Hand-over after the visit to the machine rental firm

They rent automation to small turning shops and want a six-axis industrial arm on a pedestal, with a double gripper of two three-jaw heads, to load lathes. Units move to a new shop every few months, are bumped by forklifts, and work two shifts in coolant and chips. They and their sister firms would take 400 a year.

What it must do:
- Reach 1.65 m to the wrist centre. Chucks sit 1,050 to 1,250 mm above the floor.
- Carry 35 kg at the tool flange, gripper included, centred on the flange axis and up to 60 mm ahead of it.
- Hold two round blanks, 25 to 35 mm across and up to 2 kg each, and keep hold if the air fails. Shops have 6 bar.
- Turn over inside a 600 mm machine door.
- Swing half a turn either way, since machines stand all round. The two main axes should manage 180 degrees a second.

What it must fit:
- Tool flange to ISO 9409-1-50-4-M6, as renters bring their own tools.
- Four M20 bonded anchors in the shop floor.
- Pedestal and base, sockets included, within 900 x 900 mm in plan.
- No more than 600 kg complete, for their truck's tail lift.
- Our existing control cabinet: 200 V three-phase, with a mean draw of about 1 kW.
- IP67 for the arm.

They lift the arm off its pedestal for transport. Back on, it must find its old place within 0.5 mm at the wrist, or every program needs teaching again. They also showed me torn cables on another machine, and want nothing outside that can be caught. Hoses to the gripper are the renter's affair.

Cost: 18,000 euros a unit without the cabinet, and 150,000 euros for all tooling. We are a machine builder, at home in castings, plate work and machining. We have no gear grinder.

**Design reasoning**

**What full reach asks of the joints**

The worst steady case is the arm stretched level with 35 kg ahead of the flange. From the shoulder axis the load's lever is about 1.65 m, so it asks 35 × 9.81 × 1.65 = 567 N m. The links add about 710 by my mass estimate: some 1,280 N m at J2. At J3 the same sum gives about 510 N m. At J5 it is 35 × 9.81 × 0.145 = 50 N m. For a hard stop I estimate 7 kN m of overturning at the floor.

**Shoulder height and arm lengths**

Reach is greatest level with the shoulder, so the shoulder belongs at chuck height. A 755 mm pedestal and 445 mm of base and turret put it at 1,200 mm. The shoulder stands 150 mm out from J1, the upper arm is 705 mm, and the forearm is 795 mm with a 115 mm offset: 150 + 705 + √(795² + 115²) = 1,658 mm. With an upper arm of 700 mm the lowest chucks, 150 mm under the shoulder, would lie 4 mm out of reach.

A parallel link could move the J3 motor down to the turret, but it limits how far the elbow folds and adds open pinch points. A spring balancer would relieve J2. Both lose, because motors at the joints are strong enough.

**Pedestal**

The column is 275 x 320 mm, welded from 10 mm S235 plate with gussets. It needs no pattern. Its section modulus is about 1.0 million mm³, so 7 kN m gives 7 MPa; stiffness matters here, not strength. The 700 mm floor plate has its anchors on a 600 mm square, and each of two takes 7,000 / (2 × 0.6) = 5.8 kN.

Two sleeves round the rear foot bolts locate the arm. They are 433 mm apart and pressed into the top plate, so only the base has play on them, 0.04 mm. Each foot can land up to 0.04 mm from its old place, which at worst makes 0.08 / 433 × 1,783 = 0.33 mm at the wrist. With the same play in the plate too, it would be 0.66.

**Six drives from three sizes of motor**

To save cost, J1 and J2 share one motor, and the wrist's three share one size.

- J1: 12 N m through a 96:49 spur pair and a 50:1 hollow cycloidal reducer, which allows 980 N m rated and 2,450 peak. Stretched and loaded, the arm has about 200 kg m², so the peak gives 12 rad/s².
- J2: 12 × 145 × 0.85 = 1,479 N m, entered as 1,470, against 1,280. The 18 N m brake holds 18 × 145 = 2,610.
- J3: 5.9 × 114 × 0.85 = 572 N m, entered as 570, against 510.
- J4: 100 N m against 50.
- J5: 70 N m, limited by its gearing, against 50.
- J6: 40 N m against 2 × 9.81 × 0.222 = 4.4 for one blank.

At 5,000 rpm J2 turns at 5,000 × 6 / 145 = 207 degrees a second. The motor's 2.7 kW give only about 5 N m there, so a fast lift at full reach lives on short-term torque. The brakes can take over in long waits, to spare stall current.

**Half a turn either way, with a hard stop**

Fixed lugs would stop J1 short of a full circle by their own width. So the turret's stop pin hangs on a cross pin. A nose on the base rocks it 30 degrees before its polyurethane sleeve lands, and the stops lie 3 degrees beyond ±180. At 205 degrees a second the loaded arm brings ½ × 200 × 3.58² = 1,280 J to them, far more than a 5.4 mm sleeve takes up: larger buffers have to be worked out, at J2 and J3 too.

**Keeping weight out of the wrist**

Motors for J5 and J6 at the wrist would be simpler, but the two weigh 5.1 kg. Moved out by about 0.75 m, they add 37 N m to J3 and use up more than half its margin. All three wrist motors stand in the elbow instead. J4 turns the forearm through a spur gear; J5 and J6 run through a tube and a rod inside it, then through bevel gears. The price is more gears, and coupled wrist axes that the controller must correct.

**Iron below, aluminium above**

Everything beyond the shoulder loads J2, so those castings are A356. The upper arm is a closed box with 9 mm walls, because an open trough would twist far more. I put its highest stress at J1's rated torque near 40 MPa, an estimate still to be tested. J1's peak would make it 40 × 2,450 / 980 = 100, where sand-cast A356-T6 stands about 60 in fatigue, so the walls must grow or the controller must cap that peak. The base is cast iron. The turret is ductile iron, because its J2 stop lugs take 3,600 / 0.15 = 24 kN from the motor alone.

There are twelve different castings, and the tooling budget leaves at most 12,500 euros for each. That pays for patterns and core boxes, not for pressure dies. Sand casting in turn asks for draft, windows that hold and empty the cores, and 3 mm of stock on bored seats. The upper arm, elbow housing, J4 gearbox, forearm and wrist housing are ordered in T6.

Flat steel lids are laser-cut; the solid drive shafts and the spur gears are 42CrMo4. The J1 pinion's pitch line runs at π × 0.098 × 3,350 / 60 = 17 m/s, so this pair's flanks are ground outside, as are J3's. The slower wrist gears run as hardened.

**Gripper through a 600 mm door**

The heads sit 222 mm either side of the flange. Their cylinders point inward, and the whole is 546 mm long. Pointing outward at the same spacing they would make it 790.

In each head a 40 mm cylinder pushes a rack, whose pinion turns a disc with three spirals. The jaws move 8.6 mm each and take 22.4 to 39.6 mm. A spiral of about 10 degrees can't be trusted to lock itself, so check valves keep the air in.

**Cables inside**

The harness rises through J1, rolls in a ring-shaped room round the J2 reducer, lies under the upper arm's cover and passes through J3. Nothing electric goes beyond the elbow. At J1 it twists over 362 mm between ties: 180 / 0.362 = 497 degrees a metre, more than the 360 that robot cable is commonly rated for.

**Bought parts**

Reducers, small motors, bevel sets, brakes, encoders, bearings, seals, air cylinders and sockets are bought. The two large motors are built here round bought stators and rotors.

**Assembly and service**

The pedestal is welded, then its top is ground and reamed, and the two sleeves are pressed in. The turret goes onto its reducer and then the base. The harness is pulled through and its J2 loop formed while the upper arm hangs beside the turret. Elbow with forearm, then wrist, follow as built-up units. With the elbow cover off, each wrist motor lifts out with its pinion or coupling. The backup battery has its own lid.

**Check against the brief**

- Reach: met, with 1,658 mm at shoulder height and 150 + √(1,508² − 150²) = 1,651 at the lowest chucks, 1,050 mm up. Shims and grout over 7 mm thick would lose that, and must come off the pedestal's height.
- Payload: met for steady torque at J2 to J6. J3's margin is only a tenth, and its reducer's maker must confirm 600 N m for a hollow unit. The J6 side bearing in the wrist cover may see 3.5 kN of its 4.75; to be tested.
- Blanks: diameters met. Grip force, estimated at 770 N, and hold without air are to be tested.
- Door: met, 546 mm.
- Swing: met, ±180 degrees.
- Speed: 205 degrees a second met by gearing; under full load to be tested. A lift at full reach and 180 takes 1,280 × 3.14 / 0.85 = 4.7 kW, so the maker of the 2.7 kW motor must first confirm that peak.
- Tool flange and M20 anchors: met.
- Plan: met, 700 x 751 mm with sockets.
- Mass: 545 kg by estimate, without what the harness's larger room, the larger buffers and any thicker arm walls add; whether it stays under 600 is to be checked.
- Refit: met by the drawn fits, with 0.08 / 433 × 1,783 = 0.33 mm at the worst. The base goes on only if the hole spacings in plate and base agree within its play of 0.04 mm, which is to be checked.
- Supply: 200 V met; 1 kW mean to be tested.
- IP67: to be tested. The large motors' cable ducts lie outside the pilot's O-ring, so those flange faces depend on sealant.
- No cable outside: met, apart from the cabinet's plugs and the gripper's hoses.
- Forklift knocks: to be tested.
- Two-shift life: missed as drawn, by the harness, and in doubt for the upper arm at J1's peak; the rest is to be tested. Besides the twist at J1, the J2 loop bends on 26 to 30 mm where 30 is usual. J1's ties must stand 180 / 360 = 0.5 m apart, and the loop's room must grow until it bends on 30 mm; what that adds to base and shoulder has to be worked out. Any height it adds under the shoulder must come off the pedestal, or the reach at the lowest chucks is lost.
- Unit cost and tooling: not costed; both must be, against 18,000 and 150,000 euros, before release. Shared motors, sand castings and the plate pedestal serve them.
- Volume: 400 a year is about 8 a week, which suits sand moulds; whether our shop can build that many isn't shown and needs a capacity plan.

Trade-offs I accept: the harness is one piece, so changing it means slinging the upper arm. The 35 kg hold only on the flange axis; in one head, J6's rated torque would hold 18 kg with nothing left for acceleration. One thing I can't accept: brakes are released from the cabinet, not at the arm. Someone pinned by the arm can't wait for that, so the base needs a hold-to-run release button for each brake, with 24 V that outlasts an emergency stop. J2 and J3 drop once their brakes open, so a plate at the buttons must say to prop the arm first. How fast they then sink has to be tested. Where the six buttons fit in the hood has to be worked out, and how the cabinet feeds them past its stop circuit.

You won't find the brake buttons, the larger stop buffers or the harness's larger room in the model that follows. It can't be released without the buttons, nor may patterns be ordered before the buffers, that room and the upper arm's walls are settled.

design.py (build123d, millimetres) builds the pieces and their assembly, and ends with product, the parts list, where each made piece names the folder of its shop programs. Its other words: bodies: what moves as one, the first standing still; joins: how the copies of a body hold; joints: a tree, each at 0 in the pose drawn; stops: copies that meet at the end of a range; couples: gears, screws, belts and cables; followers: pushed along until they touch; order: each copy with the way it comes from, and how far; show: about six seconds of the product at work; stands: false if it is held, hung or bolted down; mounted: what a wall, door or bench holds; yearly: how many are made in a year; spec: the ratings, loads, sizes and flows of such a product; drives: what moves each axis; tools: tool points with their payload; harnesses: wires and cables with their ends, holds and runs, cut to length. Part 1 of 5:

FILE: design.py
"""Six-axis industrial arm of 1.65 m reach on a welded pedestal, with two three-jaw grippers."""

import math
from collections import defaultdict
from contextlib import contextmanager
from functools import cache

from build123d import *


def polar(radius, angle):
    return radius * math.cos(math.radians(angle)), radius * math.sin(math.radians(angle))


def circle_of(count, diameter, first=0):
    return [polar(diameter / 2, first + 360 * k / count) for k in range(count)]


def four(x, y):
    return [(x, y), (-x, y), (-x, -y), (x, -y)]


def mirrored(half):
    """The points, followed by their images across x = 0 in reverse."""
    return [*half, *((-p[0], *p[1:]) for p in reversed(half) if p[0])]


# ---------------------------------------------------------------- axes and pose
DECK_HEIGHT = 755
SHOULDER_OUT, SHOULDER_UP = 150, 445
UPPER_ARM, ELBOW_OFFSET, FOREARM, HAND = 705, 115, 795, 85
SWING, LEAN, TWIST = 50.7, 22.7, -6

# ---------------------------------------------------------------- fits and standards
PLAY, PRESS, LEAD_IN, DRAFT, STOCK = 0.04, 0.04, 0.5, 2, 3
PILOT_PLAY, K5, N7 = 0.12, 0.01, 0.02  # K5: what a journal has over its bearing's bore; N7: what a ball bearing has over its aluminium seat
BACKLASH, WRIST_BACKLASH = 0.1, 0.04  # off each tooth's thickness: ahead of a reducer, and behind the wrist's gearheads
EDGE_BREAK = 0.3  # the programs chamfer the cut edges that a hand meets; these are drawn square
SHIM = 0.5  # nominal; each is picked in steps of 0.02 at assembly
SHRINK = 0.025  # what a small ground shaft has over its hub, which goes on warm
GASKET, GASKET_GAP, CORD = 1, 0.85, 3  # a flat gasket free and squeezed; the O-rings' cord
FOAM, FOAM_GAP, GLAND = 3, 2, 0.8 * CORD
PITCH = {3: 0.5, 4: 0.7, 5: 0.8, 6: 1, 8: 1.25, 10: 1.5, 12: 1.75, 16: 2}
FINE_PITCH = {10: 1, 12: 1.5, 15: 1}
PLUGS = {10: (14, 8), 12: (17, 12)}  # DIN 908: head and length
WASHERS = {10: (10.5, 20, 2), 12: (13, 24, 2.5), 16: (17, 30, 3)}  # ISO 7089
MARK = 3  # a gauge with two pins of this size bridges each joint at its zero
CLEAR = {3: 3.4, 4: 4.5, 5: 5.5, 6: 6.6, 8: 9, 10: 11, 12: 13.5, 16: 18}
CAP_HEAD = {3: 5.5, 4: 7, 5: 8.5, 6: 10, 8: 13, 10: 16, 12: 18, 16: 24}  # ISO 4762
HEX_KEY = {3: 2.5, 4: 3, 5: 4, 6: 5, 8: 6, 10: 8, 12: 10, 16: 14}
COUNTERBORE = {3: 6.5, 4: 8.2, 5: 9.5, 6: 11, 8: 15, 10: 18, 12: 20}
DIAMOND_PINS = {6: (10, 6), 10: (12, 8)}  # lengths of the pressed shank and of the relieved head
KEY_DEPTH = {4: 2.5, 5: 3, 6: 3.5}  # DIN 6885: depth in the shaft by the key's width

# ---------------------------------------------------------------- pedestal
FLOOR_PLATE, PLATE = 700, 30
ANCHORS, ANCHOR_HOLE = four(300, 300), 22  # for the site's M20 bonded anchors, whose resin fills the holes
TOP_PLATE = PLATE - 0.4  # ground flat in the welded pedestal
PLATE_CORNER = 2  # the torch rounds the corners of floor and top plate
COLUMN_X, COLUMN_Y = 275, 320
COLUMN_WALL, VENT = 10, 50
COLUMN_HEIGHT = DECK_HEIGHT - PLATE - TOP_PLATE
TOP_WIDTH, TOP_FRONT, TOP_REAR = 480, 272, -370
GUSSET, GUSSET_HEIGHT, GUSSET_TOE = 12, 395, 338
BRACE_WIDTH, BRACE_HEIGHT = 200, 298
GUIDE_SLEEVE, GUIDE_DEPTH = 25, 8  # two sleeves round the rear bolts locate the robot

# ---------------------------------------------------------------- base: z from the mounting face, y forward
SKIRT, BASE_TOP, RIB_TOP, FOOT_TOP = 10, 126, 142, 38
BASE_DRUM = [(0, SKIRT), (216, SKIRT), (212, 99), (193, BASE_TOP), (0, BASE_TOP)]
BASE_CEILING, BASE_MOUTH = 110, 300
MOUTH_NOTCH = 150  # the mouth's rim ends blunt where the box's floor runs into it
BASE_ROOM = [(0, 0), (BASE_MOUTH / 2, 0), (BASE_MOUTH / 2, 24), (198, 24), (204, 30), (201, 95), (190, BASE_CEILING), (0, BASE_CEILING)]
FEET = [(0, 66, 60, 275), (120, 54, 45, 271), (240, 54, 45, 271)]  # angle from the front, half widths at root and tip, reach
FOOT_BOLTS, GUIDE_HOLE = circle_of(3, 500, 90), (0, 218)
RIB_ANGLES = [side * angle for side in (1, -1) for angle in (21, 42, 63, 84, 105, 137, 158)]
STOP_NOSE, STOP_NOSE_TOP, STOP_NOSE_TIP = 12, 180, 152  # width and height of its ridge, and its distance from the axis
BOX_SECTION = mirrored([(175, SKIRT), (167, 180), (157, 190)])
BOX_FACE, BOX_WALL = -283, 9
BOTTOM_LID, LID_SHEET, BOTTOM_SCREWS = 336, 2, circle_of(6, 320)
BASE_CLAMP = (0, -128, 56)
TRUNK_SEAT, TRUNK_SCREWS, TRUNK_TIE = 70, [(0, 100), (0, 120)], 54  # a bracket reaches to the J1 axis, where the trunk is tied at this height

# connector hood: x across, y up, z rearward from the box's face
HOOD_DEPTH, HOOD_WALL, HOOD_LIP, ROOF_REACH = 83, 6, 10, 117
HOOD_SECTION = mirrored([(173, 28), (166, 178), (157, 187)])
HOOD_LONG_SCREWS, HOOD_SHORT_SCREWS = [(-154, 161), (-15, 171), (154, 161)], [(-162, 20), (0, 20), (162, 20)]
HOOD_SMALL_SCREWS = [(-81, 18), (81, 18)]
HOOD_BOSS, HOOD_BOSS_DEPTH = 28, 18  # behind the box's face they keep the hood's M6 holes blind
POWER_SOCKET, SIGNAL_SOCKET, SOCKET_WINDOW, SOCKET_SCREWS = (-102, 78), (7, 78), (78, 36), four(30, 30)
BATTERY_LID, BATTERY_LID_SCREWS = (-83, 146), [(-54, 0), (54, 0)]
OVAL_LID, OVAL_LID_SCREWS = (74, 137), [(x, y) for x in (-47, 0, 47) for y in (-15, 15)]
SPARE_LID, SPARE_LID_SCREWS = (100, 74), [(-28, 24), (30, 22), (-4, -26)]
SPARE_LID_OUTLINE = [(-38, -34), (22, -34), (45, 10), (38, 34), (-38, 34)]
PANEL_SHEET = 3
BOARD_AT, BOARD_SIZE, BOARD_SCREWS, BOARD_SPACER = (62, 134), (140, 52), four(65, 21), 6
BOARD_THICKNESS, BOARD_PORTS = 1.6, {**{f"J{k}": (16 * k - 54, 17) for k in range(1, 7)}, "J7": (-44, -18), "J8": (-52, 17)}
EARTH_STUD = (-148, 128)
BATTERY_SCREWS = [(-30, 0), (30, 0)]

# ---------------------------------------------------------------- reducers: z from the carrier's face inward
REDUCERS = {
    "J1": dict(flange=250, seat=41, thick=21, body=199, pilot=199, start=10, end=85, carrier=170, length=83, bore=66, input=84, top=122,
               case_screws=(10, circle_of(12, 226, 15)), carrier_screws=(12, circle_of(9, 130)), gear_screws=(6, circle_of(6, 88))),
    "J2": dict(flange=228, seat=92, thick=18, body=192, pilot=100, start=14, end=105, carrier=160, length=84, bore=0, input=38, top=110,
               case_screws=(8, circle_of(16, 210, 20.6)), carrier_screws=(12, circle_of(12, 124)), pin=polar(62, 15)),
    "J3": dict(flange=183, seat=25, thick=17, body=150, pilot=150, start=8, end=66, carrier=126, length=64, bore=34, input=48, top=69,
               case_screws=(6, circle_of(12, 168, 15)), carrier_screws=(10, circle_of(8, 86, 22.5)), gear_screws=(5, circle_of(4, 56)),
               pin=polar(43, 0)),
}
J1_FACE, J2_FACE, J3_FACE = 140, 120, 118  # the carriers' faces: above the deck, and right of the arm's middle plane
J1_RATIO, J2_RATIO, J3_RATIO = 50, 145, 38
CARRIER_PIN = 10  # at J2 and J3 the pilot centres the arm, one diamond pin clocks it, and the screws' grip carries the torque
J1_TUBE, J3_TUBE = 60, 31
J1_TRAVEL, J2_TRAVEL, J3_TRAVEL, OVERRUN = (-180, 180), (-95, 155), (-180, 75), 3  # the stops lie OVERRUN beyond the controller's limits
GEAR_MODULE, J1_MODULE = 1.5, 2
J1_TEETH, J3_TEETH, J4_TEETH, J5_TEETH, WRIST_TEETH = (96, 49), (66, 22), (96, 24), (60, 30), 30
J1_RIM, J3_RIM, J4_RIM = (0, 18), (0, 14), (1, 14)  # where the large gears' teeth start and end
BEVEL_MODULE, BEVEL_TEETH, MITRE_TEETH = 2, (45, 15), 20

# ---------------------------------------------------------------- turret: x forward, y left, z from the deck
TURRET_FOOT, TURRET_CEILING, TURRET_TOP = J1_FACE + REDUCERS["J1"]["seat"], 283, 292
TURRET_DRUM = [(0, TURRET_FOOT), (141, TURRET_FOOT), (143, 195), (142, 267), (124, TURRET_TOP), (0, TURRET_TOP)]
GEAR_ROOM = [(0, 170), (96, 170), (96, 203), (103, 206), (103, 216), (127, 218), (132, 224), (132, 263), (117, TURRET_CEILING), (0, TURRET_CEILING)]
J1_MOTOR_BACK, J1_MOTOR_SEAT = J1_MODULE * sum(J1_TEETH) / 2, 310
RING, RING_FACE, RING_SEAL = 258, -85, 242
LOOP_INNER, LOOP_OUTER, LOOP_FLOOR, LOOP_FILLET = 192, 232, -46, 8  # the ring-shaped room in which the harness rolls at J2, machined all over
LOOP_RADIUS = (LOOP_INNER + LOOP_OUTER) / 4
LOOP_START, LOOP_END = -40, 54  # clamps on the turret and on the arm, in degrees forward of upright
WEB = [(-67, -49, 280), (-48, -66, 280), (-67, 56, 280), (-48, 72, 280), (-67, -49, 412), (-46, -66, 408), (-67, 56, 408), (-48, 72, 404),
       (-58, -49, 432), (-58, 50, 432), (66, -49, 541), (72, -66, 520), (66, 4, 541), (140, -66, 520), (140, 4, 541), (140, 72, 404),
       (140, -66, 280), (140, 72, 280)]
CABLE_ROOM = [(-57, -44, TURRET_TOP), (-44, -56, TURRET_TOP), (-57, 51, TURRET_TOP), (-44, 62, TURRET_TOP), (-57, -44, 410), (-42, -56, 406),
              (-57, 51, 404), (-44, 62, 400), (56, -56, 500), (56, -44, 518), (56, 2, 518), (95, 62, 400), (95, -56, TURRET_TOP),
              (95, 62, TURRET_TOP)]
CHIN = [(272, -48, 411), (274, 3, 411), (238, -48, 290), (240, 44, 290), (228, -45, 262), (228, 40, 262), (256, -66, 400), (222, -66, 288),
        (208, 72, 283), (212, 72, 335), (112, -66, 238), (112, 72, 238), (120, -50, 220), (120, 55, 220), (112, -66, 400), (112, 72, 400)]
SCOOP = [(0, -20), (90, -20), (95, -15), (104, 0), (112, 4), (130, 80), (0, 80)]
J2_STOPS, LUG_TIP = [(-118, 160), (183, 150)], -108  # the lugs' faces: degrees forward of upright, and the radius at which the buffer lands
REAR_LUG = [(44, -64, 360), (22, -64, 305), (4, LUG_TIP, 348), (33, LUG_TIP, 360)]
FRONT_LUG = [(100, -64, 272), (100, -64, 318), (120, LUG_TIP, 280), (120, LUG_TIP, 314)]
LIFTING_EYE = [(-22, 455), (-13, 540), (-4, 558), (14, 566), (110, 566), (60, 500)]
HATCH, HATCH_FACE, HATCH_SIZE, HATCH_BORE, HATCH_SCREWS = (-14, 388), 127, 82, 50, circle_of(6, 66, 30)
STOP_PIN_OUT, STOP_PIN_SEAT, STOP_PIN, STOP_PIN_TIP = 175, 230, 38, 152
STOP_PIVOT, STOP_AXLE, STOP_ROCK, STOP_TAIL = 245, (16, 60), 30, (28, 22, 50)  # the pin rocks this far, until the buffer on its tail lands
STOP_SOCKET = (64, 96, 282)
STOP_POCKET = [(133, STOP_SOCKET[2]), (216, STOP_SOCKET[2]), (226, 322), (116, 306)]  # for the pin's tail: open only below, and walled off from the oil
TIE_BAR, TUNNEL_SLOPE = (-14, -12, 416), 55
OIL_PLUGS = [(92, 256), (-95, 263), (-77, 237)]  # angle and height on the drum
OIL_PLUG_SEAT, DRAIN, DRAIN_SEAT = 148, (-195, -43), 214
J1_FILLER = (-J1_MOTOR_BACK, 74, 290)  # above the gears: the oil is measured in here, and stands halfway up their teeth
J1_MARK_ANGLE, J2_MARK_PAD = -63, 590
SPARE_BOSSES = [(8, 58, 462), (38, 58, 462), (254, 30, 467), (79, 80, 322), (-38, 80, 314)]  # tapped M6 for the user's brackets

# ---------------------------------------------------------------- large motors: z from the flange's face rearward
MOTOR_SIDE, MOTOR_FLAT, MOTOR_CORNER, MOTOR_PILOT = 130, 82, 166, 110
MOTOR_FLANGE, MOTOR_BACK, SHIELD_BACK, MOTOR_LENGTH = 14, 210, 228, 279
MOTOR_BOLTS = circle_of(4, 145, 45)
STATOR, ROTOR, ROTOR_BORE, STACK, WINDING = 100, 57, 30, (40, 180), 15
MOTOR_PORTS, MOTOR_DUCTS, DUCT = four(57, 32), four(31, 54), 14
LEAD_DUCT, TURRET_DUCT, STATOR_LEADS, MOTOR_EARTH = MOTOR_DUCTS[1], (-33, 56), (30, 30), (26, 52)
PILOT_DEPTH, PINION_WAY = 4 + GLAND, 103
MOTOR_COVER_SCREWS, LABEL_SEAT = [*four(57, 17), (0, 57)], MOTOR_SIDE / 2
MOTOR_LID_SEAT, MOTOR_LID_SCREWS = 6, [*four(32, 56), (-56, 32), (-56, -32), (36, 0)]
BRAKE, BRAKE_LENGTH, BRAKE_SCREWS, ENCODER_SCREWS = 84, 26, circle_of(3, 66), circle_of(2, 46, 90)
FRONT_BEARING, REAR_BEARING = 7, 205
WAVE_WASHER, WAVES, WAVE_FREE, WAVE_FITTED = (40.5, 46.5, 0.5), 4, 3.2, 2  # it preloads both bearings toward the flange
BRAKE_PILOT, ENCODER_PILOT = 36, 24
MOTOR_SHAFT = [(22 + PRESS, -48), (25 + K5, -8), (32, 22), (ROTOR_BORE, STACK[0]), (26, STACK[1] + 4), (20 + K5, REAR_BEARING), (16 + SHRINK, 221), (8 - PLAY, 250), (0, 270)]

# ---------------------------------------------------------------- upper arm: x forward, y along it, z outward from the middle plane
ARM_ROOT, ARM_TIP = 96, 70  # radii of the outline at J2 and J3
ARM_INNER, ARM_SEAM, ARM_RIM, ARM_OUTER, ARM_STEP = 110, 176, 197, 230, 583
ARM_WALL, ARM_COVER_WALL = 9, 5
ARM_ROOF, ARM_EAVES, ARM_LEDGE = 207, 193, 10.5  # the arm is a closed box, whose roof rises into the cover inside the gasket's ledge
ROOF_START, ROOF_END, TROUGH, ARM_WEBS = 42, 685, 40, 44  # the harness lies in a trough in the roof; two webs bridge the J2 loop
POST_SEAT, CLAMP_SEAT = ARM_ROOF + 1, ARM_EAVES + 1
ELBOW_WELL = 57  # radius of the well over the screws of J3
# Windows in the trough, by which the core is held and emptied: place, width, length. The first lets the harness out too
ARM_WINDOWS = [(135, 26, 46), *((y, 22, 36) for y in (284, 364, 474, 570))]
NECK_FLOOR, NECK_WALL, NECK_CHANNEL = 113, 12, 60  # the box runs on at full depth into the elbow's hub
J2_BUFFER, J2_BUFFER_HEIGHT, J3_BUFFER, J3_BUFFER_HEIGHT = (25, 15, 8), 97, (20, 10, 6), 124  # across, high, stud
J3_STOP_ANGLE, J3_STOP_RADIUS = 33, 118  # either side of the arm's middle
SHOULDER_HUB = [(0, 88), (123, 88), (121, 152), (106, 153), (104, 162), (0, 162)]
ELBOW_HUB = [(0, 112), (80, 112), (81, 124), (77, 126), (77, 138), (81, 140), (81, 150), (74, 153), (73, 164), (0, 164)]
SHOULDER_MOUTH, SHOULDER_FLOOR, SHOULDER_DECK, SHOULDER_PAD, ELBOW_PAD = 109, 147, 162, 142, 138
ARM_COVER_SCREWS = [(-57, 209), (57, 209), (-57, 410), (57, 410), (-28, 172), (28, 172), (-31, 570), (16, 538)]
ARM_DIMPLES = [(68, 48, 20), (655, 36, 18)]  # place along the arm, half axes
ARM_SLOT, ARM_SPARE_HOLES = (312, 226, 42), [(-20, 472), (20, 472)]
ARM_PAD = 265  # on the front flank, tapped M6 for the user's brackets
ARM_CLAMPS, ARM_EARTH = (240, 420, 617), (-38, 312)

# ---------------------------------------------------------------- elbow: x forward, y left, z up from J3
ELBOW_SIDE, ELBOW_FLOOR, ELBOW_SEAM = -93, -139, 35  # the cover parts where y + z = ELBOW_SEAM
ELBOW_WALL, ELBOW_COVER_WALL, ELBOW_SILL = 8, 4, 22
ELBOW_BOX = [  # facets: a point and the outward direction
    ((235, 0, 0), (1, 0, 0)), ((0, ELBOW_SIDE, 0), (0, -1, 0)), ((0, 115, 0), (0, 1, 0)), ((66, 0, 0), (-1, 0, 0)),
    ((0, 0, ELBOW_FLOOR), (0, 0, -1)), ((0, 0, 139), (0, 0, 1)), ((140, 0, 139), (1, 0, 5)), ((235, 0, 97), (5, 0, 4)),
    ((235, -75, 0), (4, -5, 0)), ((235, 92, 0), (6, 5, 0)), ((0, ELBOW_SIDE, 110), (0, -6, 7)), ((0, 115, 114), (0, 4, 3)),
    ((66, 0, 122), (-1, 0, 1))]
ELBOW_BULGE = [
    ((0, 191, 0), (0, 1, 0)), ((0, -70, 0), (0, -1, 0)), ((82, 115, 0), (8, 1, 0)), ((-60, 159, 70), (-10, 3, 30)),
    ((-106, 0, 0), (-1, 0, 0)), ((-81, -15, 76), (-30, 3, 9)), ((-95, 163, -30), (-11, 16, 4)), ((-106, 105, 0), (-5, 1, 0)),
    ((47, 191, -47), (-1, 10, -9)), ((-106, 0, -78), (-5, 0, -2)), ((-95, 0, -105), (-1, 0, -1)), ((0, 0, -136), (0, 0, -1)),
    ((63, 190, 84), (6, 3, 8)), ((66, -70, 113), (-9, -2, 30)), ((-95, 163, -33), (-6, 7, -4.5))]
ELBOW_FOOT = [(-18, -10), (45, -92), (211, -92), (234, -74), (234, 91), (215, 114), (8, 114), (-18, 88)]
ELBOW_BOLTS = [(223, -55), (223, 60), (190, -81), (135, 104), (30, 103), (-7, 78), (-6, -4), (54, -79)]
ELBOW_COVER_SCREWS = [  # on the seam: x, y, the way its channel opens; the last stands on an ear
    (224, -2, 0), (218, 90, 35), (105, -146, 270), (204, -142, 270), (68, 118, 20), (-88, -12, 180), (-91, 96, 170), (-27, -128, 270)]
SCREW_CHANNEL = 19
ELBOW_PADS = [(116, 66), (195, 66), (195, -101)]
LUG_FACES = [J3_TRAVEL[1] + OVERRUN + J3_STOP_ANGLE - 180, J3_TRAVEL[0] - OVERRUN - J3_STOP_ANGLE + 180]
ELBOW_LUG = [polar(103, LUG_FACES[0]), polar(135, LUG_FACES[0]), (103, -125), polar(131, LUG_FACES[1]), polar(103, LUG_FACES[1])]
J3_MOTOR_ANGLE, GEAR_CASE_DEPTH, GEAR_CASE_LID, GEAR_CASE_SKIRT = 50, 28, 9, 6
GEAR_CASE_PLUGS = circle_of(2, 84, 55)
J3_MOTOR = polar(GEAR_MODULE * sum(J3_TEETH) / 2, -J3_MOTOR_ANGLE)
J3_MOTOR_BOLTS, GEAR_CASE_SCREWS = circle_of(4, 90, 45), [polar(68.5, a) for a in (20, 90, 160, 235)]
END_WASHER, END_THREAD = (20, 3), (4, 10)  # a screw in the J3 motor's shaft clamps the keyed pinion against the shoulder
J3_PINION_END, J3_SHOULDER = -26, -4  # from the motor's flange
J3_SHAFT_END = J3_PINION_END + END_WASHER[1] + 0.5
BRACKET_SCREWS = [(-28, 0), (-41, 0)]
J4_MOTOR_ANGLE, J5_MOTOR_ANGLE = 45, -20
J4_MOTOR = polar(GEAR_MODULE * sum(J4_TEETH) / 2, J4_MOTOR_ANGLE)
J5_MOTOR = polar(GEAR_MODULE * sum(J5_TEETH) / 2, J5_MOTOR_ANGLE)
GEARHEAD_PILOT, GEARHEAD_SCREWS, GEARMOTOR_LENGTH, SMALL_SHAFT = 50, circle_of(4, 70, 45), 176, 14
J4_OUTPUT, WRIST_OUTPUT = (38, 22), (24, 14)  # lengths of a gearhead's shaft and of its key
DRAW_THREAD = (5, 12.5)  # centre hole DIN 332-DR M5: a fitting screw in it draws the warm hub home, so no force passes the gearhead's bearings
MOTOR_DECK, MOTOR_STAND = 10, 44
COUPLING, ROD_SEAT = MOTOR_STAND, 30

# ---------------------------------------------------------------- forearm and wrist: z from the wrist centre toward the elbow, y along J5
GEARBOX_TOP, GEARBOX_BOTTOM, NOSE_END = FOREARM + ELBOW_FLOOR - MOTOR_DECK, 609, 504
TAIL, TAIL_BEARING, TAIL_WIDTH, TAIL_SHOULDER, TAIL_END = 80, 125, 29, 518, 617
TAIL_SCREWS, TAIL_DOWEL, GEAR_WIDTH = circle_of(8, 64), polar(32, 22.5), 11
SEAL_SLEEVE = (90, 100, 14.5)
GEAR_FLOOR, J4_JOURNAL = 615, (25, 11)  # the J4 pinion's outer journal runs in the gear room's floor
OIL_WAY_END, FILLER, FILLER_END = NOSE_END + 7, (-84, -24), 570
GEARBOX_PLUGS = [(*polar(91, 140), OIL_WAY_END + 1), (FILLER[0] - 5, FILLER[1] - 1, FILLER_END + 1)]
WRIST_FILLER, FILLER_WAY, FILLER_FLOOR, WRIST_DRAIN = (33, 73, 122), (31, 50), 116, (0, 72, 12)
TAIL_SHIM, WRIST_SHIM = 1, 0.5  # picked at assembly to preload the bearings of J4 and J5
WRIST_TOP, WRIST_ROUND, WRIST_FLATS, WRIST_BOLTS = 154, 152, 126, four(45, 45)
WRIST_BOLT_SEAT, BOLT_NOTCH, WRIST_DOWELS = 178, 38, [(-48, 0), (48, 0)]
FOREARM_SKIN = [(0, WRIST_TOP), (76, WRIST_TOP), (76, 176), (73, 182), (48, 207), (41, 222), (42, 232), (47, 240), (50, 456), (52, 467), (58, 477),
                (73, 489), (77, 495), (77, 502), (53, 503)]
FOREARM_CORE = [(0, 140), (20, 140), (20, 174), (30, 184), (30, 488), (20, 512), (20, 630), (0, 630)]
FOREARM_FLAT = 40
SLOT, CROTCH, CAP_FACE, COVER_FACE, COVER_CROWN = 40, 66, -90, 66, 79
CAP_CHEEK = [(0, -20), (65, -20), (65, -60), (62, -66), (53, -77), (39, CAP_FACE), (0, CAP_FACE)]
COVER_RADIUS, COVER_TOP = 74, (56, 88)
WRIST_COVER_SCREWS = mirrored([(24, -60), (59, -27), (60, 24), (44, 75)])
DRUM, DRUM_WIDTH, DRUM_SEAL, DRUM_FLAT, MITRE_BORE, DRUM_HUB = 100, 54, 112, -43, 55, 61
PINION_OFFSET, PINION_BORE_END, SPUR_FLOOR, RETAINER_SCREWS = GEAR_MODULE * WRIST_TEETH, 40, 124, four(18, 21)
PINION_BACK, PINION_STEP, PINION_NEEDLE, PINION_COLLAR = 58, 46, (20, 37, 17), 24
NEEDLE_SHOULDER = 34  # the bevel pinion passes it, and the needle bearing's outer ring stops on it
RING_SEAT, RING_BACK, CROSS_COLLAR = 53, 67, 50
CROSS_BEARING = (25, 47, 8)  # the 16005 in the cover carries one side of the tilt body and the tooth force of the J6 ring gear
COVER_BORE_END = RING_BACK + CROSS_BEARING[2] + WRIST_SHIM - COVER_FACE
MITRE_MODULE, MITRE_SEAT, MITRE_FRONT, MITRE_BACK, MITRE_SHIM, MITRE_FLOOR = 2.5, 19, 16, 30, 1, -29
MITRE_SHOULDER = MITRE_BACK + MITRE_SHIM
SPINDLE_TRACK, SPINDLE_REAR, SPINDLE_NUT, SPINDLE_END, SPINDLE_CAP = 28, 29, 40.75, 46, 41.5
NOSE_TIP, NOSE_FOOT, NOSE_SEAT, NOSE_PLATE, NOSE_SCREWS = -69, 46, DRUM_FLAT - 3, 7, four(21, 14.5)
NOSE_FLANGE, NOSE_PILOT = (51, SLOT - 1, 4), 36
FLANGE, FLANGE_RECESS, FLANGE_SCREWS, FLANGE_DOWEL = 63, 31.5, circle_of(4, 50, 45), (25, 0)  # ISO 9409-1-50-4-M6
TUBE_ENDS = (WRIST_TOP - 2 - GEAR_WIDTH, GEARBOX_TOP - 2)
TUBE_SEAL, ROD_SEAL, TUBE_MOUTH = (30, 40, 7), (SMALL_SHAFT, 20, 3), TUBE_ENDS[1] + 5  # they keep the J4 gear room's oil out of the forearm
ROD_GEAR, ROD_END = SPUR_FLOOR + 4, GEARBOX_TOP + MOTOR_DECK + MOTOR_STAND - 25
KEYSEATS = {  # shaft diameter, the key's width and length, its middle along the shaft
    "Motor shaft": [(16, 5, 10, 236), (22, 6, 25, -32)],
    "Drive tube": [(24, 4, 10, TUBE_ENDS[1] - GEAR_WIDTH / 2), (24, 4, 10, TUBE_ENDS[0] + GEAR_WIDTH / 2)],
    "Drive rod": [(SMALL_SHAFT, 5, 10, ROD_GEAR + GEAR_WIDTH / 2), (SMALL_SHAFT, 5, 20, ROD_END - 12)],
    "Pinion shaft": [(17, 5, 10, PINION_STEP + 6), (SMALL_SHAFT, 5, 20, SPUR_FLOOR + 16)],
    "Tilt body": [(30, 6, 12, -60)],
    "Cross shaft": [(30, 6, 12, 60), (MITRE_SEAT, 6, 12, MITRE_BACK - 6.5)],
    "Tool flange": [(MITRE_SEAT, 6, 12, 6.5 - MITRE_BACK)],
}

# ---------------------------------------------------------------- gripper: a head's z runs from the bar's underside, its y outward
BAR_LENGTH, BAR_WIDTH, BAR = 370, 60, 10
HEAD_OUT, HEAD, HEAD_HEIGHT, HEAD_LID = 222, 102, 63, 6
BLOCK_FACE = -73
HEAD_SCREWS = [(-12.5, -65), (12.5, -65), (22, -52)]
CYLINDER, CYLINDER_LENGTH, CYLINDER_DROP, CYLINDER_SCREWS = 58, 100, 33, four(21, 21)
STROKE, CAM_TEETH, CAM_ROOM, CAM_FLOOR, JAW_PLATE = 30, 20, 82, -46, 3
SCROLL = 4.3  # what the cam's spirals fall in a radian: a slope of 10 degrees
JAW_STROKE, JAW_TOP = SCROLL * STROKE / (GEAR_MODULE * CAM_TEETH / 2), CAM_FLOOR - JAW_PLATE
JAW_ANGLES, JAW_WIDTH, JAW_PIN = (90, 210, 330), 12, 25.5
JAW_PLATE_SCREWS = [polar(33, angle + side * 28) for angle in JAW_ANGLES for side in (1, -1)]
CAM_SLOT, CAM_SCREWS = 5.2, circle_of(3, 19, 4)
CAM, CAM_RIM, JAW_HEAD, LID_SKIN, RACK_GAPS = 6, (CAM_FLOOR + 6.1, -26), 5, 2.5, range(-5, 5)
CAM_THRUST = -55  # the face on which the pinion's washer runs
CAM_END = CAM_THRUST - 0.3  # with the gap over the jaw plate the cam floats 0.4, more than that sheet and the lengths scatter
GREASE_ANGLES, GREASE_HEIGHT = (30, 150), -28
JAW_SIDE = [(-10, 0), (-10, -31), (-8, -47), (-2, -47), (2, -31), (10, -21), (10, 0)]
SERRATION, SERRATIONS = 0.8, range(-29, -15, 2)

CLAMP_HEIGHT, TRUNK_CLAMP_HEIGHT, CLAMP_FOOT, CLAMP_SOLE = 11.5, 16, 13, 4  # the bundle's middle over the seat, the screw beside the ring
ARM_BUNDLE, TRUNK_BUNDLE = 14, 18
BRACKETS = {  # bent strips: the leg's face and the foot's end along x, height, width, sheet, screws, notches for a tie
    "Cable bracket": (-16, -48, 98, 16, LID_SHEET, BRACKET_SCREWS, []),
    "Trunk bracket": (-TRUNK_BUNDLE / 2, -130, 26, TRUNK_BUNDLE, PANEL_SHEET, [(-y, x) for x, y in TRUNK_SCREWS],
                      mirrored([(TRUNK_BUNDLE / 2, TRUNK_SEAT - TRUNK_TIE)])),
}

UP, DOWN = (Align.CENTER, Align.CENTER, Align.MIN), (Align.CENTER, Align.CENTER, Align.MAX)
CUT, KEEP = Mode.SUBTRACT, Mode.INTERSECT


# ================================================================ features
def level(z):
    return Plane.XY.offset(z)


def on(plane, points):
    place = plane.location if isinstance(plane, Plane) else plane
    return [place * Pos(*p[:2]) for p in points]


def under(plane, points):
    """Places on a face that looks against the plane's normal."""
    return [place * Rot(180, 0, 0) for place in on(plane, points)]


def shifted(points, by):
    return [(x + by[0], y + by[1]) for x, y in points]


def flank(y):
    """The x-z plane at y, looking toward -y."""
    return Plane.XZ.offset(-y)


def along_y(x=0, z=0, y=0):
    return Plane((x, y, z), (1, 0, 0), (0, 1, 0))


def outline(points, radius=0):
    if sum(a[0] * b[1] - a[1] * b[0] for a, b in zip(points, [*points[1:], points[0]])) < 0:
        points = points[::-1]
    with BuildSketch() as sketch:
        Polygon(*points, align=None)
        if radius:
            fillet(sketch.vertices(), radius)
    return sketch.sketch


def oblong(width, height, radius=0, at=((0, 0),), turn=0):
    with BuildSketch() as sketch:
        with Locations(*at):
            if 2 * radius >= min(width, height):
                SlotOverall(max(width, height), min(width, height), rotation=turn + 90 * (height > width))
            elif radius:
                RectangleRounded(width, height, radius, rotation=turn)
            else:
                Rectangle(width, height, rotation=turn)
    return sketch.sketch


def prism(sketch, start, end, plane=Plane.XY, mode=Mode.ADD, draft=0):
    """Extrudes a sketch between two heights over a plane; with draft it narrows toward the end."""
    way = plane.z_dir * math.copysign(1, end - start)
    faces = [face if face.normal_at().dot(way) > 0 else -face for face in (plane.offset(start) * sketch).faces()]
    extrude(faces, abs(end - start), dir=way, taper=draft, mode=mode)


def turned(points, plane=Plane.XY, mode=Mode.ADD):
    """Revolves (radius, height) points about a plane's normal."""
    revolve(Plane(plane.origin, plane.x_dir, -plane.y_dir) * outline(points), Axis(plane.origin, plane.z_dir), mode=mode)


def steps(rows, lead=LEAD_IN, bore=False):
    """(diameter, where it starts) rows as (radius, height) points, with a lead-in on each edge that stands out. The last row ends it."""
    points, side = [], 1 if bore else -1
    for k, ((size, start), (after, end)) in enumerate(zip(rows, rows[1:])):
        radius, run = size / 2, math.copysign(lead, end - start)
        opens = lead and size and (k == 0 or side * (rows[k - 1][0] - size) > (9 if bore else 2 * lead))
        closes = lead and size and (k == len(rows) - 2 or side * (after - size) > 2 * lead)
        points += [(radius + side * lead, start), (radius, start + run)] if opens else [(radius, start)]
        points += [(radius, end - run), (radius + side * lead, end)] if closes else [(radius, end)]
    return points


def shaft(rows, plane=Plane.XY, lead=LEAD_IN, mode=Mode.ADD):
    turned([(0, rows[0][1]), *steps(rows, lead), (0, rows[-1][1])], plane, mode)


def bore(rows, plane=Plane.XY, lead=LEAD_IN, blind=False):
    points = steps(rows, lead, bore=True)
    if blind and lead:
        points[-2:] = [(rows[-2][0] / 2, rows[-1][1])]
    turned([(0, rows[0][1]), *points, (0, rows[-1][1])], plane, CUT)


def ring(inner, outer, start, end, plane=Plane.XY, mode=Mode.ADD):
    turned([(inner / 2, start), (outer / 2, start), (outer / 2, end), (inner / 2, end)], plane, mode)


def bosses(places, diameter, height, draft=DRAFT, mode=Mode.ADD):
    """Round bosses whose tops lie at the places."""
    with Locations(*places):
        Cone(diameter / 2 + height * math.tan(math.radians(draft)), diameter / 2, height, align=DOWN, mode=mode)


def drill(places, *stages):
    with Locations(*places):
        for diameter, depth in stages:
            Cylinder(diameter / 2, depth, align=DOWN, mode=CUT)


def tap(places, size, depth):
    """Blind threads; the tap drill goes three pitches deeper."""
    drill(places, (size, depth), (size - PITCH[size], depth + 3 * PITCH[size]))


def counterbore(places, size, sunk, depth):
    drill(places, (COUNTERBORE[size], sunk), (CLEAR[size], depth))


def marks(piece):
    drill([MARKS[piece]], (MARK, MARK + 1))


def facing(at, way):
    return Plane(at, z_dir=way).location


def plug_ports(places, size, depth):
    """Fine threads behind a spot face, which lies at the places."""
    head, length = PLUGS[size]
    drill([place * Pos(0, 0, 2) for place in places], (head + 2, 2), (size, min(length + 2, depth) + 2), (size - FINE_PITCH[size], depth + 2))


def keyseats(piece):
    for diameter, width, length, middle in KEYSEATS[piece]:
        prism(oblong(width, length, width, [(0, middle)]), diameter / 2 - KEY_DEPTH[width], diameter, Plane.YZ, CUT)


def keyway_top(diameter, width):
    return diameter / 2 + width - KEY_DEPTH[width] + 0.3


def keyway(diameter, width, start, end):
    top = keyway_top(diameter, width)
    prism(oblong(top, width, at=[(top / 2, 0)]), start, end, mode=CUT)


def hexagon(flats):
    return outline(circle_of(6, flats / math.cos(math.radians(30))))


def tooth_half_angle(module, pitch_radius, radius, backlash):
    """Half the angle, in degrees, that a 20 degree involute tooth takes at a radius."""
    pressure = math.radians(20)
    there = math.acos(min(pitch_radius * math.cos(pressure) / radius, 1))
    return math.degrees((math.pi * module / 2 - backlash) / (2 * pitch_radius) + math.tan(pressure) - pressure - math.tan(there) + there)


def spur(module, teeth, backlash=BACKLASH):
    pitch = module * teeth / 2
    root, tip = pitch - 1.25 * module, pitch + module
    foot = max(root, pitch * math.cos(math.radians(20)))
    flank_points = [(r, tooth_half_angle(module, pitch, r, backlash)) for r in (foot, (foot + tip) / 2, tip)]
    edges, wide = [], flank_points[0][1]
    for k in range(teeth):
        middle = 360 * k / teeth
        for side in (-1, 1):
            edges.append(Edge.make_three_point_arc(*(polar(r, middle + side * half) for r, half in flank_points)))
            if foot > root:
                edges.append(Edge.make_line(polar(root, middle + side * wide), polar(foot, middle + side * wide)))
        edges.append(Edge.make_line(*(polar(tip, middle + side * flank_points[2][1]) for side in (-1, 1))))
        edges.append(Edge.make_line(polar(root, middle + wide), polar(root, middle + 360 / teeth - wide)))
    return Face(Wire(edges))


def faceted(facets, inset=0, radius=0):
    """The convex body inside a list of facets, each moved in by inset."""
    with BuildPart() as body:
        Box(900, 900, 900)
        for point, outward in facets:
            split(bisect_by=Plane(point, z_dir=outward).offset(-inset), keep=Keep.BOTTOM)
        if radius:
            fillet(body.edges(), radius)
    return body.part


MARKS = {  # the two of a joint lie in one plane with its axis at zero; J6 takes the tool flange's dowel hole
    "J1 base": facing((*polar(170, 90 + J1_MARK_ANGLE), RIB_TOP), (0, 0, 1)),
    "J1 turret": facing((*polar(147, J1_MARK_ANGLE), 215), (*polar(1, J1_MARK_ANGLE), 0)),
    "J2 turret": facing((SHOULDER_OUT, -40, J2_MARK_PAD), (0, 0, 1)),
    "J2 arm": facing((0, 194, ARM_INNER), (0, 0, -1)),
    "J3 arm": facing((0, UPPER_ARM + ELBOW_HUB[5][0], 145), (0, 1, 0)),
    "J3 elbow": facing((ELBOW_OFFSET, ELBOW_SIDE, 0), (0, -1, 0)),
    "J4 gearbox": facing((77.4, 0, NOSE_END + 10), (1, 0, 0)),
    "J4 forearm": facing((-77, 0, NOSE_END - 5.5), (-1, 0, 0)),
    "J5 wrist": facing((CAP_CHEEK[1][0], -40, 0), (1, 0, 0)),
    "J5 drum": facing((-DRUM / 2, 0, 0), (-1, 0, 0)),
}


# ================================================================ pedestal
def make_floor_plate():
    with BuildPart() as plate:
        prism(oblong(FLOOR_PLATE, FLOOR_PLATE, PLATE_CORNER), 0, PLATE)
        drill([Pos(0, 0, PLATE)], (VENT, PLATE))
        drill(on(level(PLATE), ANCHORS), (ANCHOR_HOLE, PLATE))
    return plate.part


def make_top_plate():
    with BuildPart() as plate:
        prism(outline(mirrored([(TOP_WIDTH / 2, TOP_REAR), (TOP_WIDTH / 2, TOP_FRONT)]), PLATE_CORNER), 0, TOP_PLATE)
        drill(on(level(TOP_PLATE), FOOT_BOLTS), (16, TOP_PLATE))
        for x, y in FOOT_BOLTS[1:]:
            bore([(GUIDE_SLEEVE, TOP_PLATE), (0, TOP_PLATE - GUIDE_DEPTH)], Plane((x, y, 0)), blind=True)
            turned([(0, 0), (GUIDE_SLEEVE / 2, 0), (0, -GUIDE_SLEEVE / 2 * math.tan(math.radians(31)))], Plane((x, y, TOP_PLATE - GUIDE_DEPTH)), CUT)  # the drill's point
    return plate.part


def make_guide_sleeve():
    with BuildPart() as guide:
        shaft([(GUIDE_SLEEVE + PRESS, -GUIDE_DEPTH), (GUIDE_SLEEVE - PLAY, -LEAD_IN), (0, GUIDE_DEPTH - 0.2)])  # pressed into the plate, free in the base
        bore([(CLEAR[16], -GUIDE_DEPTH), (0, GUIDE_DEPTH)], lead=0)
    return guide.part


def make_column_face():
    with BuildPart() as wall:
        Box(COLUMN_X, COLUMN_HEIGHT, COLUMN_WALL, align=UP)
    return wall.part


def make_column_side():
    with BuildPart() as wall:
        Box(COLUMN_Y - 2 * COLUMN_WALL, COLUMN_HEIGHT, COLUMN_WALL, align=UP)
    return wall.part


def gusset(width, height):
    with BuildPart() as plate:
        prism(outline([(0, 0), (width, 0), (width, 2), (1, height), (0, height)]), 0, GUSSET)
    return plate.part


def make_side_gusset():
    return gusset(GUSSET_TOE - COLUMN_X / 2, GUSSET_HEIGHT)


def make_end_gusset():
    return gusset(GUSSET_TOE - COLUMN_Y / 2, GUSSET_HEIGHT)


def make_upper_gusset():
    return gusset(BRACE_WIDTH, BRACE_HEIGHT)


# ================================================================ base
# The castings are drawn without their small inside blends
def box_body(inset=0):
    with BuildPart() as box:
        section = [(x - math.copysign(inset, x), z + (inset if z == SKIRT else -inset)) for x, z in BOX_SECTION]
        prism(outline(section), 135, -BOX_FACE - 1.6 * inset, Plane.XZ)
        split(bisect_by=Plane((0, -190, 190), z_dir=(0, 5, 2)).offset(-inset), keep=Keep.BOTTOM)
        for side in (1, -1):
            split(bisect_by=Plane((side * 157, -190, 190), z_dir=(side * 5, 5, 2.2)).offset(-inset), keep=Keep.BOTTOM)
        turned([(0, BASE_TOP - 1.8 * inset), (198 + inset, BASE_TOP - 1.8 * inset), (204 + inset, 200), (0, 200)], mode=CUT)  # the stop pin's way
    return box.part


@cache
def base_skin():
    with BuildPart() as base:
        turned(BASE_DRUM)
        add(box_body())
        turned([(0, BASE_TOP), (122, BASE_TOP), (96, BASE_TOP + 6), (93, J1_FACE + 5), (0, J1_FACE + 5)])
        bosses([Pos(-192, -24, BASE_TOP - 2)], 30, 22)
        spread = (STOP_NOSE_TOP - BASE_TOP) * math.tan(math.radians(STOP_ROCK))
        ConvexPolyhedron(mirrored([(STOP_NOSE / 2 + wider, -y, z) for wider, z, tip in ((0, STOP_NOSE_TOP, STOP_NOSE_TIP + 10), (spread, BASE_TOP, STOP_NOSE_TIP - 6))
                                   for y in (tip, 204)]))
        for angle in RIB_ANGLES:
            spoke = Plane.XY.rotated((0, 0, angle))
            prism(oblong(20, 54, at=[(0, 164)]), BASE_TOP, RIB_TOP, spoke, draft=5)
            prism(oblong(12, 56, at=[(0, 116)]), BASE_TOP, RIB_TOP - 4, spoke, draft=5)
        for angle, root, tip, reach in FEET:
            spoke = Plane.XY.rotated((0, 0, angle))
            sole = [(root, 196), (tip, reach - 4), (tip - 4, reach)]
            prism(outline(mirrored([(root, 180), *sole])), SKIRT, FOOT_TOP, spoke, draft=DRAFT)
            prism(outline(mirrored(sole)), SKIRT, 0, spoke, draft=DRAFT)
            with Locations(spoke.location):
                ConvexPolyhedron(mirrored([(root - 3, 182, 30), (tip - 1, 248, 30), (root - 8, 182, BASE_TOP), (root - 9, 192, BASE_TOP)]))
                ConvexPolyhedron(mirrored([(root - 26, 180, FOOT_TOP), (tip - 14, 262, FOOT_TOP), (root - 21, 168, 128), (tip - 9, 262, 128)]), mode=CUT)
        drill([facing((0, FEET[0][3], 2), (0, 1, 0))], (28, 5))  # notches for a pry bar
        for side in (1, -1):
            drill([facing((side * 66, 232, 4), (side, 0, 0)), facing((side * 177, -257, SKIRT), (side, 0, 0))], (24, 6))
    return base.part


@cache
def base_room():
    with BuildPart() as room:
        turned(BASE_ROOM)
        add(box_body(BOX_WALL))
        prism(oblong(MOUTH_NOTCH, 60, at=[(0, -BASE_MOUTH / 2)]), SKIRT + BOX_WALL, FOOT_TOP)
        for angle, root, _, _ in FEET:
            prism(oblong(2 * root - 16, 90, 12, [(0, 205)]), 24, BASE_TOP, Plane.XY.rotated((0, 0, angle)), CUT)
        ring(0, J1_TUBE - 2 * STOCK, BASE_CEILING, J1_FACE + 20)
        prism(oblong(290, 66, 14, [(0, 68)]), -BOX_FACE - 20, -BOX_FACE + STOCK, Plane.XZ)
        bosses(under(level(BASE_CLAMP[2]), [(0, BASE_CLAMP[1] + 5)]), 30, BASE_CEILING - BASE_CLAMP[2] + 2, mode=CUT)
        bosses(under(level(TRUNK_SEAT), TRUNK_SCREWS), 22, BASE_CEILING - TRUNK_SEAT + 2, mode=CUT)
        bosses(under(flank(BOX_FACE + HOOD_BOSS_DEPTH), HOOD_LONG_SCREWS + HOOD_SHORT_SCREWS), HOOD_BOSS, BOX_WALL, mode=CUT)
    return room.part


@cache
def base_casting():
    with BuildPart() as base:
        add(base_skin())
        add(base_room(), mode=CUT)
    return base.part

def make_base():
    reducer, face = REDUCERS["J1"], flank(BOX_FACE)
    size, screws = reducer["carrier_screws"]
    with BuildPart() as base:
        add(base_casting())
        bore([(reducer["carrier"], J1_FACE + 5), (J1_TUBE, J1_FACE), (0, BASE_CEILING)], blind=True)
        ring(0, J1_TUBE + 12, BASE_CEILING, BASE_CEILING + 2, mode=CUT)
        counterbore(under(level(BASE_CEILING), screws), size, 2, J1_FACE - BASE_CEILING)
        drill(on(level(FOOT_TOP), FOOT_BOLTS), (WASHERS[16][1] + 2, 1), (CLEAR[16], FOOT_TOP))
        drill(on(level(FOOT_TOP), [GUIDE_HOLE]), (15, FOOT_TOP))
        for x, y in FOOT_BOLTS[1:]:
            bore([(GUIDE_SLEEVE, 0), (0, GUIDE_DEPTH)], Plane((x, y, 0)), blind=True)
        marks("J1 base")
        drill(under(level(SKIRT), BOTTOM_SCREWS), (5, 14))
        tap(under(level(BASE_CLAMP[2]), [(0, BASE_CLAMP[1] + CLAMP_FOOT)]), 6, 14)
        tap(under(level(TRUNK_SEAT), TRUNK_SCREWS), 5, 10)
        tap(on(face, HOOD_LONG_SCREWS + HOOD_SHORT_SCREWS), 6, 11)
        tap(on(face, HOOD_SMALL_SCREWS), 4, 9)
        tap(on(face, [EARTH_STUD]), 5, 10)
        tap(on(face, shifted(BOARD_SCREWS, BOARD_AT) + shifted(BATTERY_SCREWS, BATTERY_LID)), 3, 9.5)
    return base.part


def hood_section(inset):
    return [(x - math.copysign(inset, x), y + (inset if y < 100 else -inset)) for x, y in HOOD_SECTION]


@cache
def hood_casting():
    roof = [(158, 94), (110, 107), (55, 114), (0, ROOF_REACH)]
    with BuildPart() as room:
        prism(outline(hood_section(HOOD_WALL)), 0, HOOD_DEPTH - HOOD_WALL, draft=1.5)
        for (x, y), sideways in zip(HOOD_LONG_SCREWS, (-15, 0, 15)):
            prism(oblong(18 + 2 * abs(sideways), 48, 7, [(x + sideways, y + 15)]), HOOD_DEPTH, 0, mode=CUT, draft=1.2)
    with BuildPart() as hood:
        prism(outline(HOOD_SECTION), 0, HOOD_DEPTH, draft=1.5)
        ConvexPolyhedron(mirrored([(166, 176, 0), (157, 189, 0), *((x, y, z) for x, z in roof for y in (176 + z / 50, 189 - z / 20))]))
        prism(oblong(346, 22, 4, [(0, 23)]), 0, HOOD_LIP, draft=DRAFT)
        bosses(on(level(HOOD_DEPTH), HOOD_LONG_SCREWS[::2]), 25, HOOD_DEPTH, 1.2)
        add(room.part, mode=CUT)
    return hood.part


def hood_windows():
    return [oblong(*SOCKET_WINDOW, 6, [POWER_SOCKET, SIGNAL_SOCKET]), oblong(80, 38, 6, [BATTERY_LID]), oblong(112, 16, 8, [OVAL_LID]),
            oblong(40, 32, 6, [SPARE_LID])]


def make_connector_hood():
    panel = level(HOOD_DEPTH)
    with BuildPart() as hood:
        add(hood_casting())
        for window in hood_windows():
            prism(window, HOOD_DEPTH - HOOD_WALL, HOOD_DEPTH, mode=CUT)
        for screws, middle in ((SOCKET_SCREWS, POWER_SOCKET), (SOCKET_SCREWS, SIGNAL_SOCKET), (BATTERY_LID_SCREWS, BATTERY_LID),
                               (OVAL_LID_SCREWS, OVAL_LID), (SPARE_LID_SCREWS, SPARE_LID)):
            drill(on(panel, shifted(screws, middle)), (4, HOOD_WALL))
        drill(on(panel, HOOD_LONG_SCREWS), (CLEAR[6], HOOD_DEPTH), (COUNTERBORE[6], 2))
        drill(on(level(HOOD_LIP), HOOD_SHORT_SCREWS), (CLEAR[6], HOOD_LIP))
        drill(on(level(HOOD_LIP), HOOD_SMALL_SCREWS), (CLEAR[4], HOOD_LIP))
    return hood.part


def lid(sketch, screws, size, thickness=PANEL_SHEET):
    with BuildPart() as plate:
        prism(sketch, 0, thickness)
        drill(on(level(thickness), screws), (CLEAR[size], thickness))
    return plate.part


def disc(diameter):
    with BuildSketch() as sketch:
        Circle(diameter / 2)
    return sketch.sketch


def make_battery_lid():
    with BuildPart() as cover:
        add(lid(outline(mirrored([(48, -25), (48, -10), (61, -6), (61, 6), (48, 10), (48, 25)]), 4.5), BATTERY_LID_SCREWS, 4))
        prism(oblong(82, 36, 3), PANEL_SHEET, 2 * PANEL_SHEET)
    return cover.part


def make_oval_lid():
    return lid(oblong(138, 45, 23), OVAL_LID_SCREWS, 4)


def make_spare_lid():
    return lid(outline(SPARE_LID_OUTLINE, 17), SPARE_LID_SCREWS, 4)


def make_bottom_lid():
    return lid(disc(BOTTOM_LID), BOTTOM_SCREWS, 5, LID_SHEET)


def make_hatch_lid():
    with BuildPart() as cover:
        add(lid(disc(HATCH_SIZE), HATCH_SCREWS, 5))
        bosses([Pos(0, 0, 2 * PANEL_SHEET)], HATCH_BORE - 2, PANEL_SHEET, 30)
    return cover.part


def make_j1_cable_tube():
    start, end = BASE_CEILING - 3, TURRET_TOP + 2
    with BuildPart() as tube:
        shaft([(J1_TUBE + 8, start), (J1_TUBE + 2 * PRESS, BASE_CEILING + 2), (J1_TUBE - 2, J1_FACE), (0, end)])
        bore([(J1_TUBE - 10, start), (0, end)], lead=1.5)
    return tube.part


# ================================================================ turret
def motor_square(side=MOTOR_SIDE, corner=MOTOR_CORNER):
    with BuildSketch() as sketch:
        Rectangle(side, side)
        Circle(corner / 2, mode=KEEP)
    return sketch.sketch


def oil_plug_places():
    on_drum = [Rot(0, 0, angle) * Pos(OIL_PLUG_SEAT, 0, z) * Rot(0, 90, 0) for angle, z in OIL_PLUGS]
    return [*on_drum, facing(J1_FILLER, (0, 1, 0)), *under(level(DRAIN_SEAT), [DRAIN])]


def spare_threads():
    return [facing(at, (0, 1, 0)) for at in SPARE_BOSSES]


def loop_clamp(plane, angle):
    """A clamp's place in the J2 loop: its x runs along the bundle."""
    return plane.location * Rot(0, 0, -angle) * Pos(0, LOOP_RADIUS)


J1_DUCT = (TURRET_DUCT[1] - J1_MOTOR_BACK, -TURRET_DUCT[0])
STOP_AXLE_MOUTH = facing((STOP_PIN_OUT + STOP_SOCKET[0] / 2, 0, STOP_PIVOT), (1, 0, 0))
TURRET_CLAMP = loop_clamp(flank(LOOP_FLOOR).shift_origin((SHOULDER_OUT, LOOP_FLOOR, SHOULDER_UP)), LOOP_START)
HUB_CLAMP = loop_clamp(level(SHOULDER_FLOOR), LOOP_END) * Rot(180, 0, 0)


def j2_tunnel(length, width):
    """From the J2 motor's duct down into the cable room."""
    return oblong(length + width, width, width, shifted([polar(-length / 2 - 2, TUNNEL_SLOPE)], (SHOULDER_OUT + TURRET_DUCT[0], SHOULDER_UP - TURRET_DUCT[1])), TUNNEL_SLOPE)


@cache
def cable_room():
    shoulder = along_y(SHOULDER_OUT, SHOULDER_UP)
    with BuildPart() as room:
        ConvexPolyhedron(CABLE_ROOM)
        turned([(0, -70), (124, -70), (124, 4), (142, 80), (0, 80)], shoulder, CUT)
        x, y, z = TIE_BAR
        prism(outline([(-60, z - 24), (x + 5, z - 24), (x + 5, z + 50), (-60, z + 50), (-60, z + 14), (x - 5, z + 14), (x - 5, z - 14), (-60, z - 14)]),
              -5, 5, flank(y), CUT)
        ring(0, HATCH_BORE, 40, HATCH_FACE + STOCK, along_y(*HATCH))
        prism(outline([(0, 400), (50, 400), (50, 445), (62, 488), (30, 488), (0, 455)]), 34, 56, Plane.XZ)  # into the J2 loop
        prism(outline([(8, 400), (50, 400), (50, 445), (58, 476), (33, 476), (8, 440)]), 56, 61, Plane.XZ)
        prism(j2_tunnel(85, 17), 6, 23, Plane.XZ)
        prism(oblong(50, 18, 9, shifted([J1_DUCT], (18, 1))), TURRET_TOP - 2, J1_MOTOR_SEAT - 4)  # to the J1 motor
    return room.part


@cache
def turret_casting():
    shoulder, motor = along_y(SHOULDER_OUT, SHOULDER_UP), Plane((-J1_MOTOR_BACK, 0, 0))
    seat = REDUCERS["J2"]["seat"] - J2_FACE
    with BuildPart() as turret:
        turned(TURRET_DRUM)
        ConvexPolyhedron(WEB)
        ConvexPolyhedron(CHIN)
        turned([(0, RING_FACE), (RING / 2 - 4, RING_FACE), (RING / 2 - 2, RING_FACE + 3), (RING / 2, 0), (RING / 2 - 5, 6), (0, 6)], shoulder)
        prism(outline(LIFTING_EYE, 8), -8, 10, Plane.XZ)
        prism(outline([(0, 492), (6, 548), (62, 548)], 11), -9, 11, Plane.XZ, CUT)
        ring(0, 20, -14, 12, along_y(68, 554))
        prism(oblong(44, 84, 5, [(SHOULDER_OUT - 6, -39)]), 560, J2_MARK_PAD, draft=6)  # pad of the J2 zero mark
        prism(oblong(16, 12, 2, [(SHOULDER_OUT - 4, -70)]), J2_MARK_PAD, 606, draft=DRAFT)
        turned(SCOOP, shoulder, CUT)
        prism(motor_square(134, 170), -22, 0, shoulder)
        prism(j2_tunnel(50, 30), 0.5, 22, Plane.XZ)
        bosses(on(along_y(y=HATCH_FACE), [(HATCH[0], -HATCH[1])]), HATCH_SIZE, 78)
        shaft([(47, 66), (39, 101), (0, 108)], along_y(43, 336), 1)
        shaft([(32, -22), (25, 14), (0, 42)], along_y(SHOULDER_OUT, 355), 1)
        prism(oblong(12, 206), -22, -6, shoulder)  # ribs from the motor's seat to the ring
        prism(oblong(130, 7, 4, [(27, 310)]), -70, -75, Plane.XZ)
        prism(outline([(222, 262), (232, 262), (244, 290), (251, 322), (244, 328)], 2), 3, 12, Plane.XZ)  # rib on the chin
        bosses(on(along_y(y=12), [(SHOULDER_OUT - 8, -534)]), 28, 34)
        bosses(spare_threads()[:-1], 18, 50)
        bosses(spare_threads()[-1:], 20, 12)
        prism(outline([(-212, -50), (-195, -67), (-60, -67), (-60, 67), (-195, 67), (-212, 50)]), 264, J1_MOTOR_SEAT)
        ConvexPolyhedron([(x, side * y, z) for side in (1, -1) for x, y, z in ((-212, 50, 264), (-195, 67, 264), (-100, 67, 264), (-196, 36, 247), (-180, 52, 247), (-100, 52, 247))])
        prism(oblong(20, 36, 3, [(-68, J1_DUCT[1])]), J1_MOTOR_SEAT, J1_MOTOR_SEAT + 6)
        for back, (angle, radius) in zip((REAR_LUG, FRONT_LUG), J2_STOPS):
            face = shifted([polar(radius + side * 17, 90 - angle) for side in (1, -1)], (SHOULDER_OUT, SHOULDER_UP))
            ConvexPolyhedron(back + [(x, y, z) for x, z in face for y in (-64, LUG_TIP)])
        *on_drum, filler, drain = (place * Pos(0, 0, 1) for place in oil_plug_places())
        bosses(on_drum, 28, 23, 5)
        bosses([filler], 32, 10, 10)
        shaft([(23, 0), (20, -14), (28, -24), (0, -52)], Plane(drain), 1)
        for angle, width, z in ((-126, 50, 256), (-150, 30, 251)):
            prism(oblong(width, 10, 5, [(0, z)]), 136, 145, Plane.YZ.rotated((0, 0, angle)))
        for angle in (90, 180, 270):  # notches for prying it off the reducer
            prism(oblong(24, 46, 12, [(0, TURRET_FOOT)]), 128, 150, Plane.YZ.rotated((0, 0, angle)), CUT)
        for angle in (116, J1_MARK_ANGLE):  # pads for the J1 zero marks
            prism(oblong(26, 18, 3, [(0, 215)]), 136, 147, Plane.YZ.rotated((0, 0, angle)))
        prism(outline(mirrored([(0, 198), (26, 198), (42, 214), (26, 230), (0, 230)])), 134, 145, Plane.YZ.rotated((0, 0, 62)))
        turned(GEAR_ROOM, mode=CUT)
        ring(0, 107, 257, TURRET_CEILING + 2, motor, CUT)
        prism(oblong(40, 13, 7, shifted([polar(13.5, 41)], DRAIN), 41), 256, 270, mode=CUT)  # sump of the drain
        ring(0, PINION_WAY - 2 * STOCK, TURRET_CEILING, J1_MOTOR_SEAT, motor, CUT)
        ring(0, 64, TURRET_CEILING, TURRET_TOP + 1, mode=CUT)
        loop, flange, pilot = (size / 2 - STOCK for size in (LOOP_OUTER, REDUCERS["J2"]["flange"], REDUCERS["J2"]["pilot"]))
        turned([(0, RING_FACE), (loop, RING_FACE), (loop, LOOP_FLOOR + 1), (flange, LOOP_FLOOR + 7), (flange, seat), (pilot, seat), (pilot, 0), (0, 0)],
               shoulder, CUT)
        prism(outline(STOP_POCKET, 4), -44, 42, Plane.XZ, CUT)
        prism(oblong(*STOP_SOCKET[:2], 14, [(STOP_PIN_OUT, 0)]), STOP_PIN_SEAT, STOP_SOCKET[2])
        waist, slope = STOP_PIN / 2 / math.cos(math.radians(STOP_ROCK)), math.tan(math.radians(STOP_ROCK))
        rocking_room = mirrored([(waist + wider, STOP_PIVOT + up) for wider, up in ((13, -16), (6, -5), (6, 6 / slope), (22, 22 / slope))])  # only the buffer lands
        prism(outline(rocking_room), STOP_PIN_OUT - STOP_PIN / 2 - 1.5, STOP_PIN_OUT + STOP_PIN / 2 + 1.5, Plane.YZ, CUT)
        add(cable_room(), mode=CUT)
    return turret.part
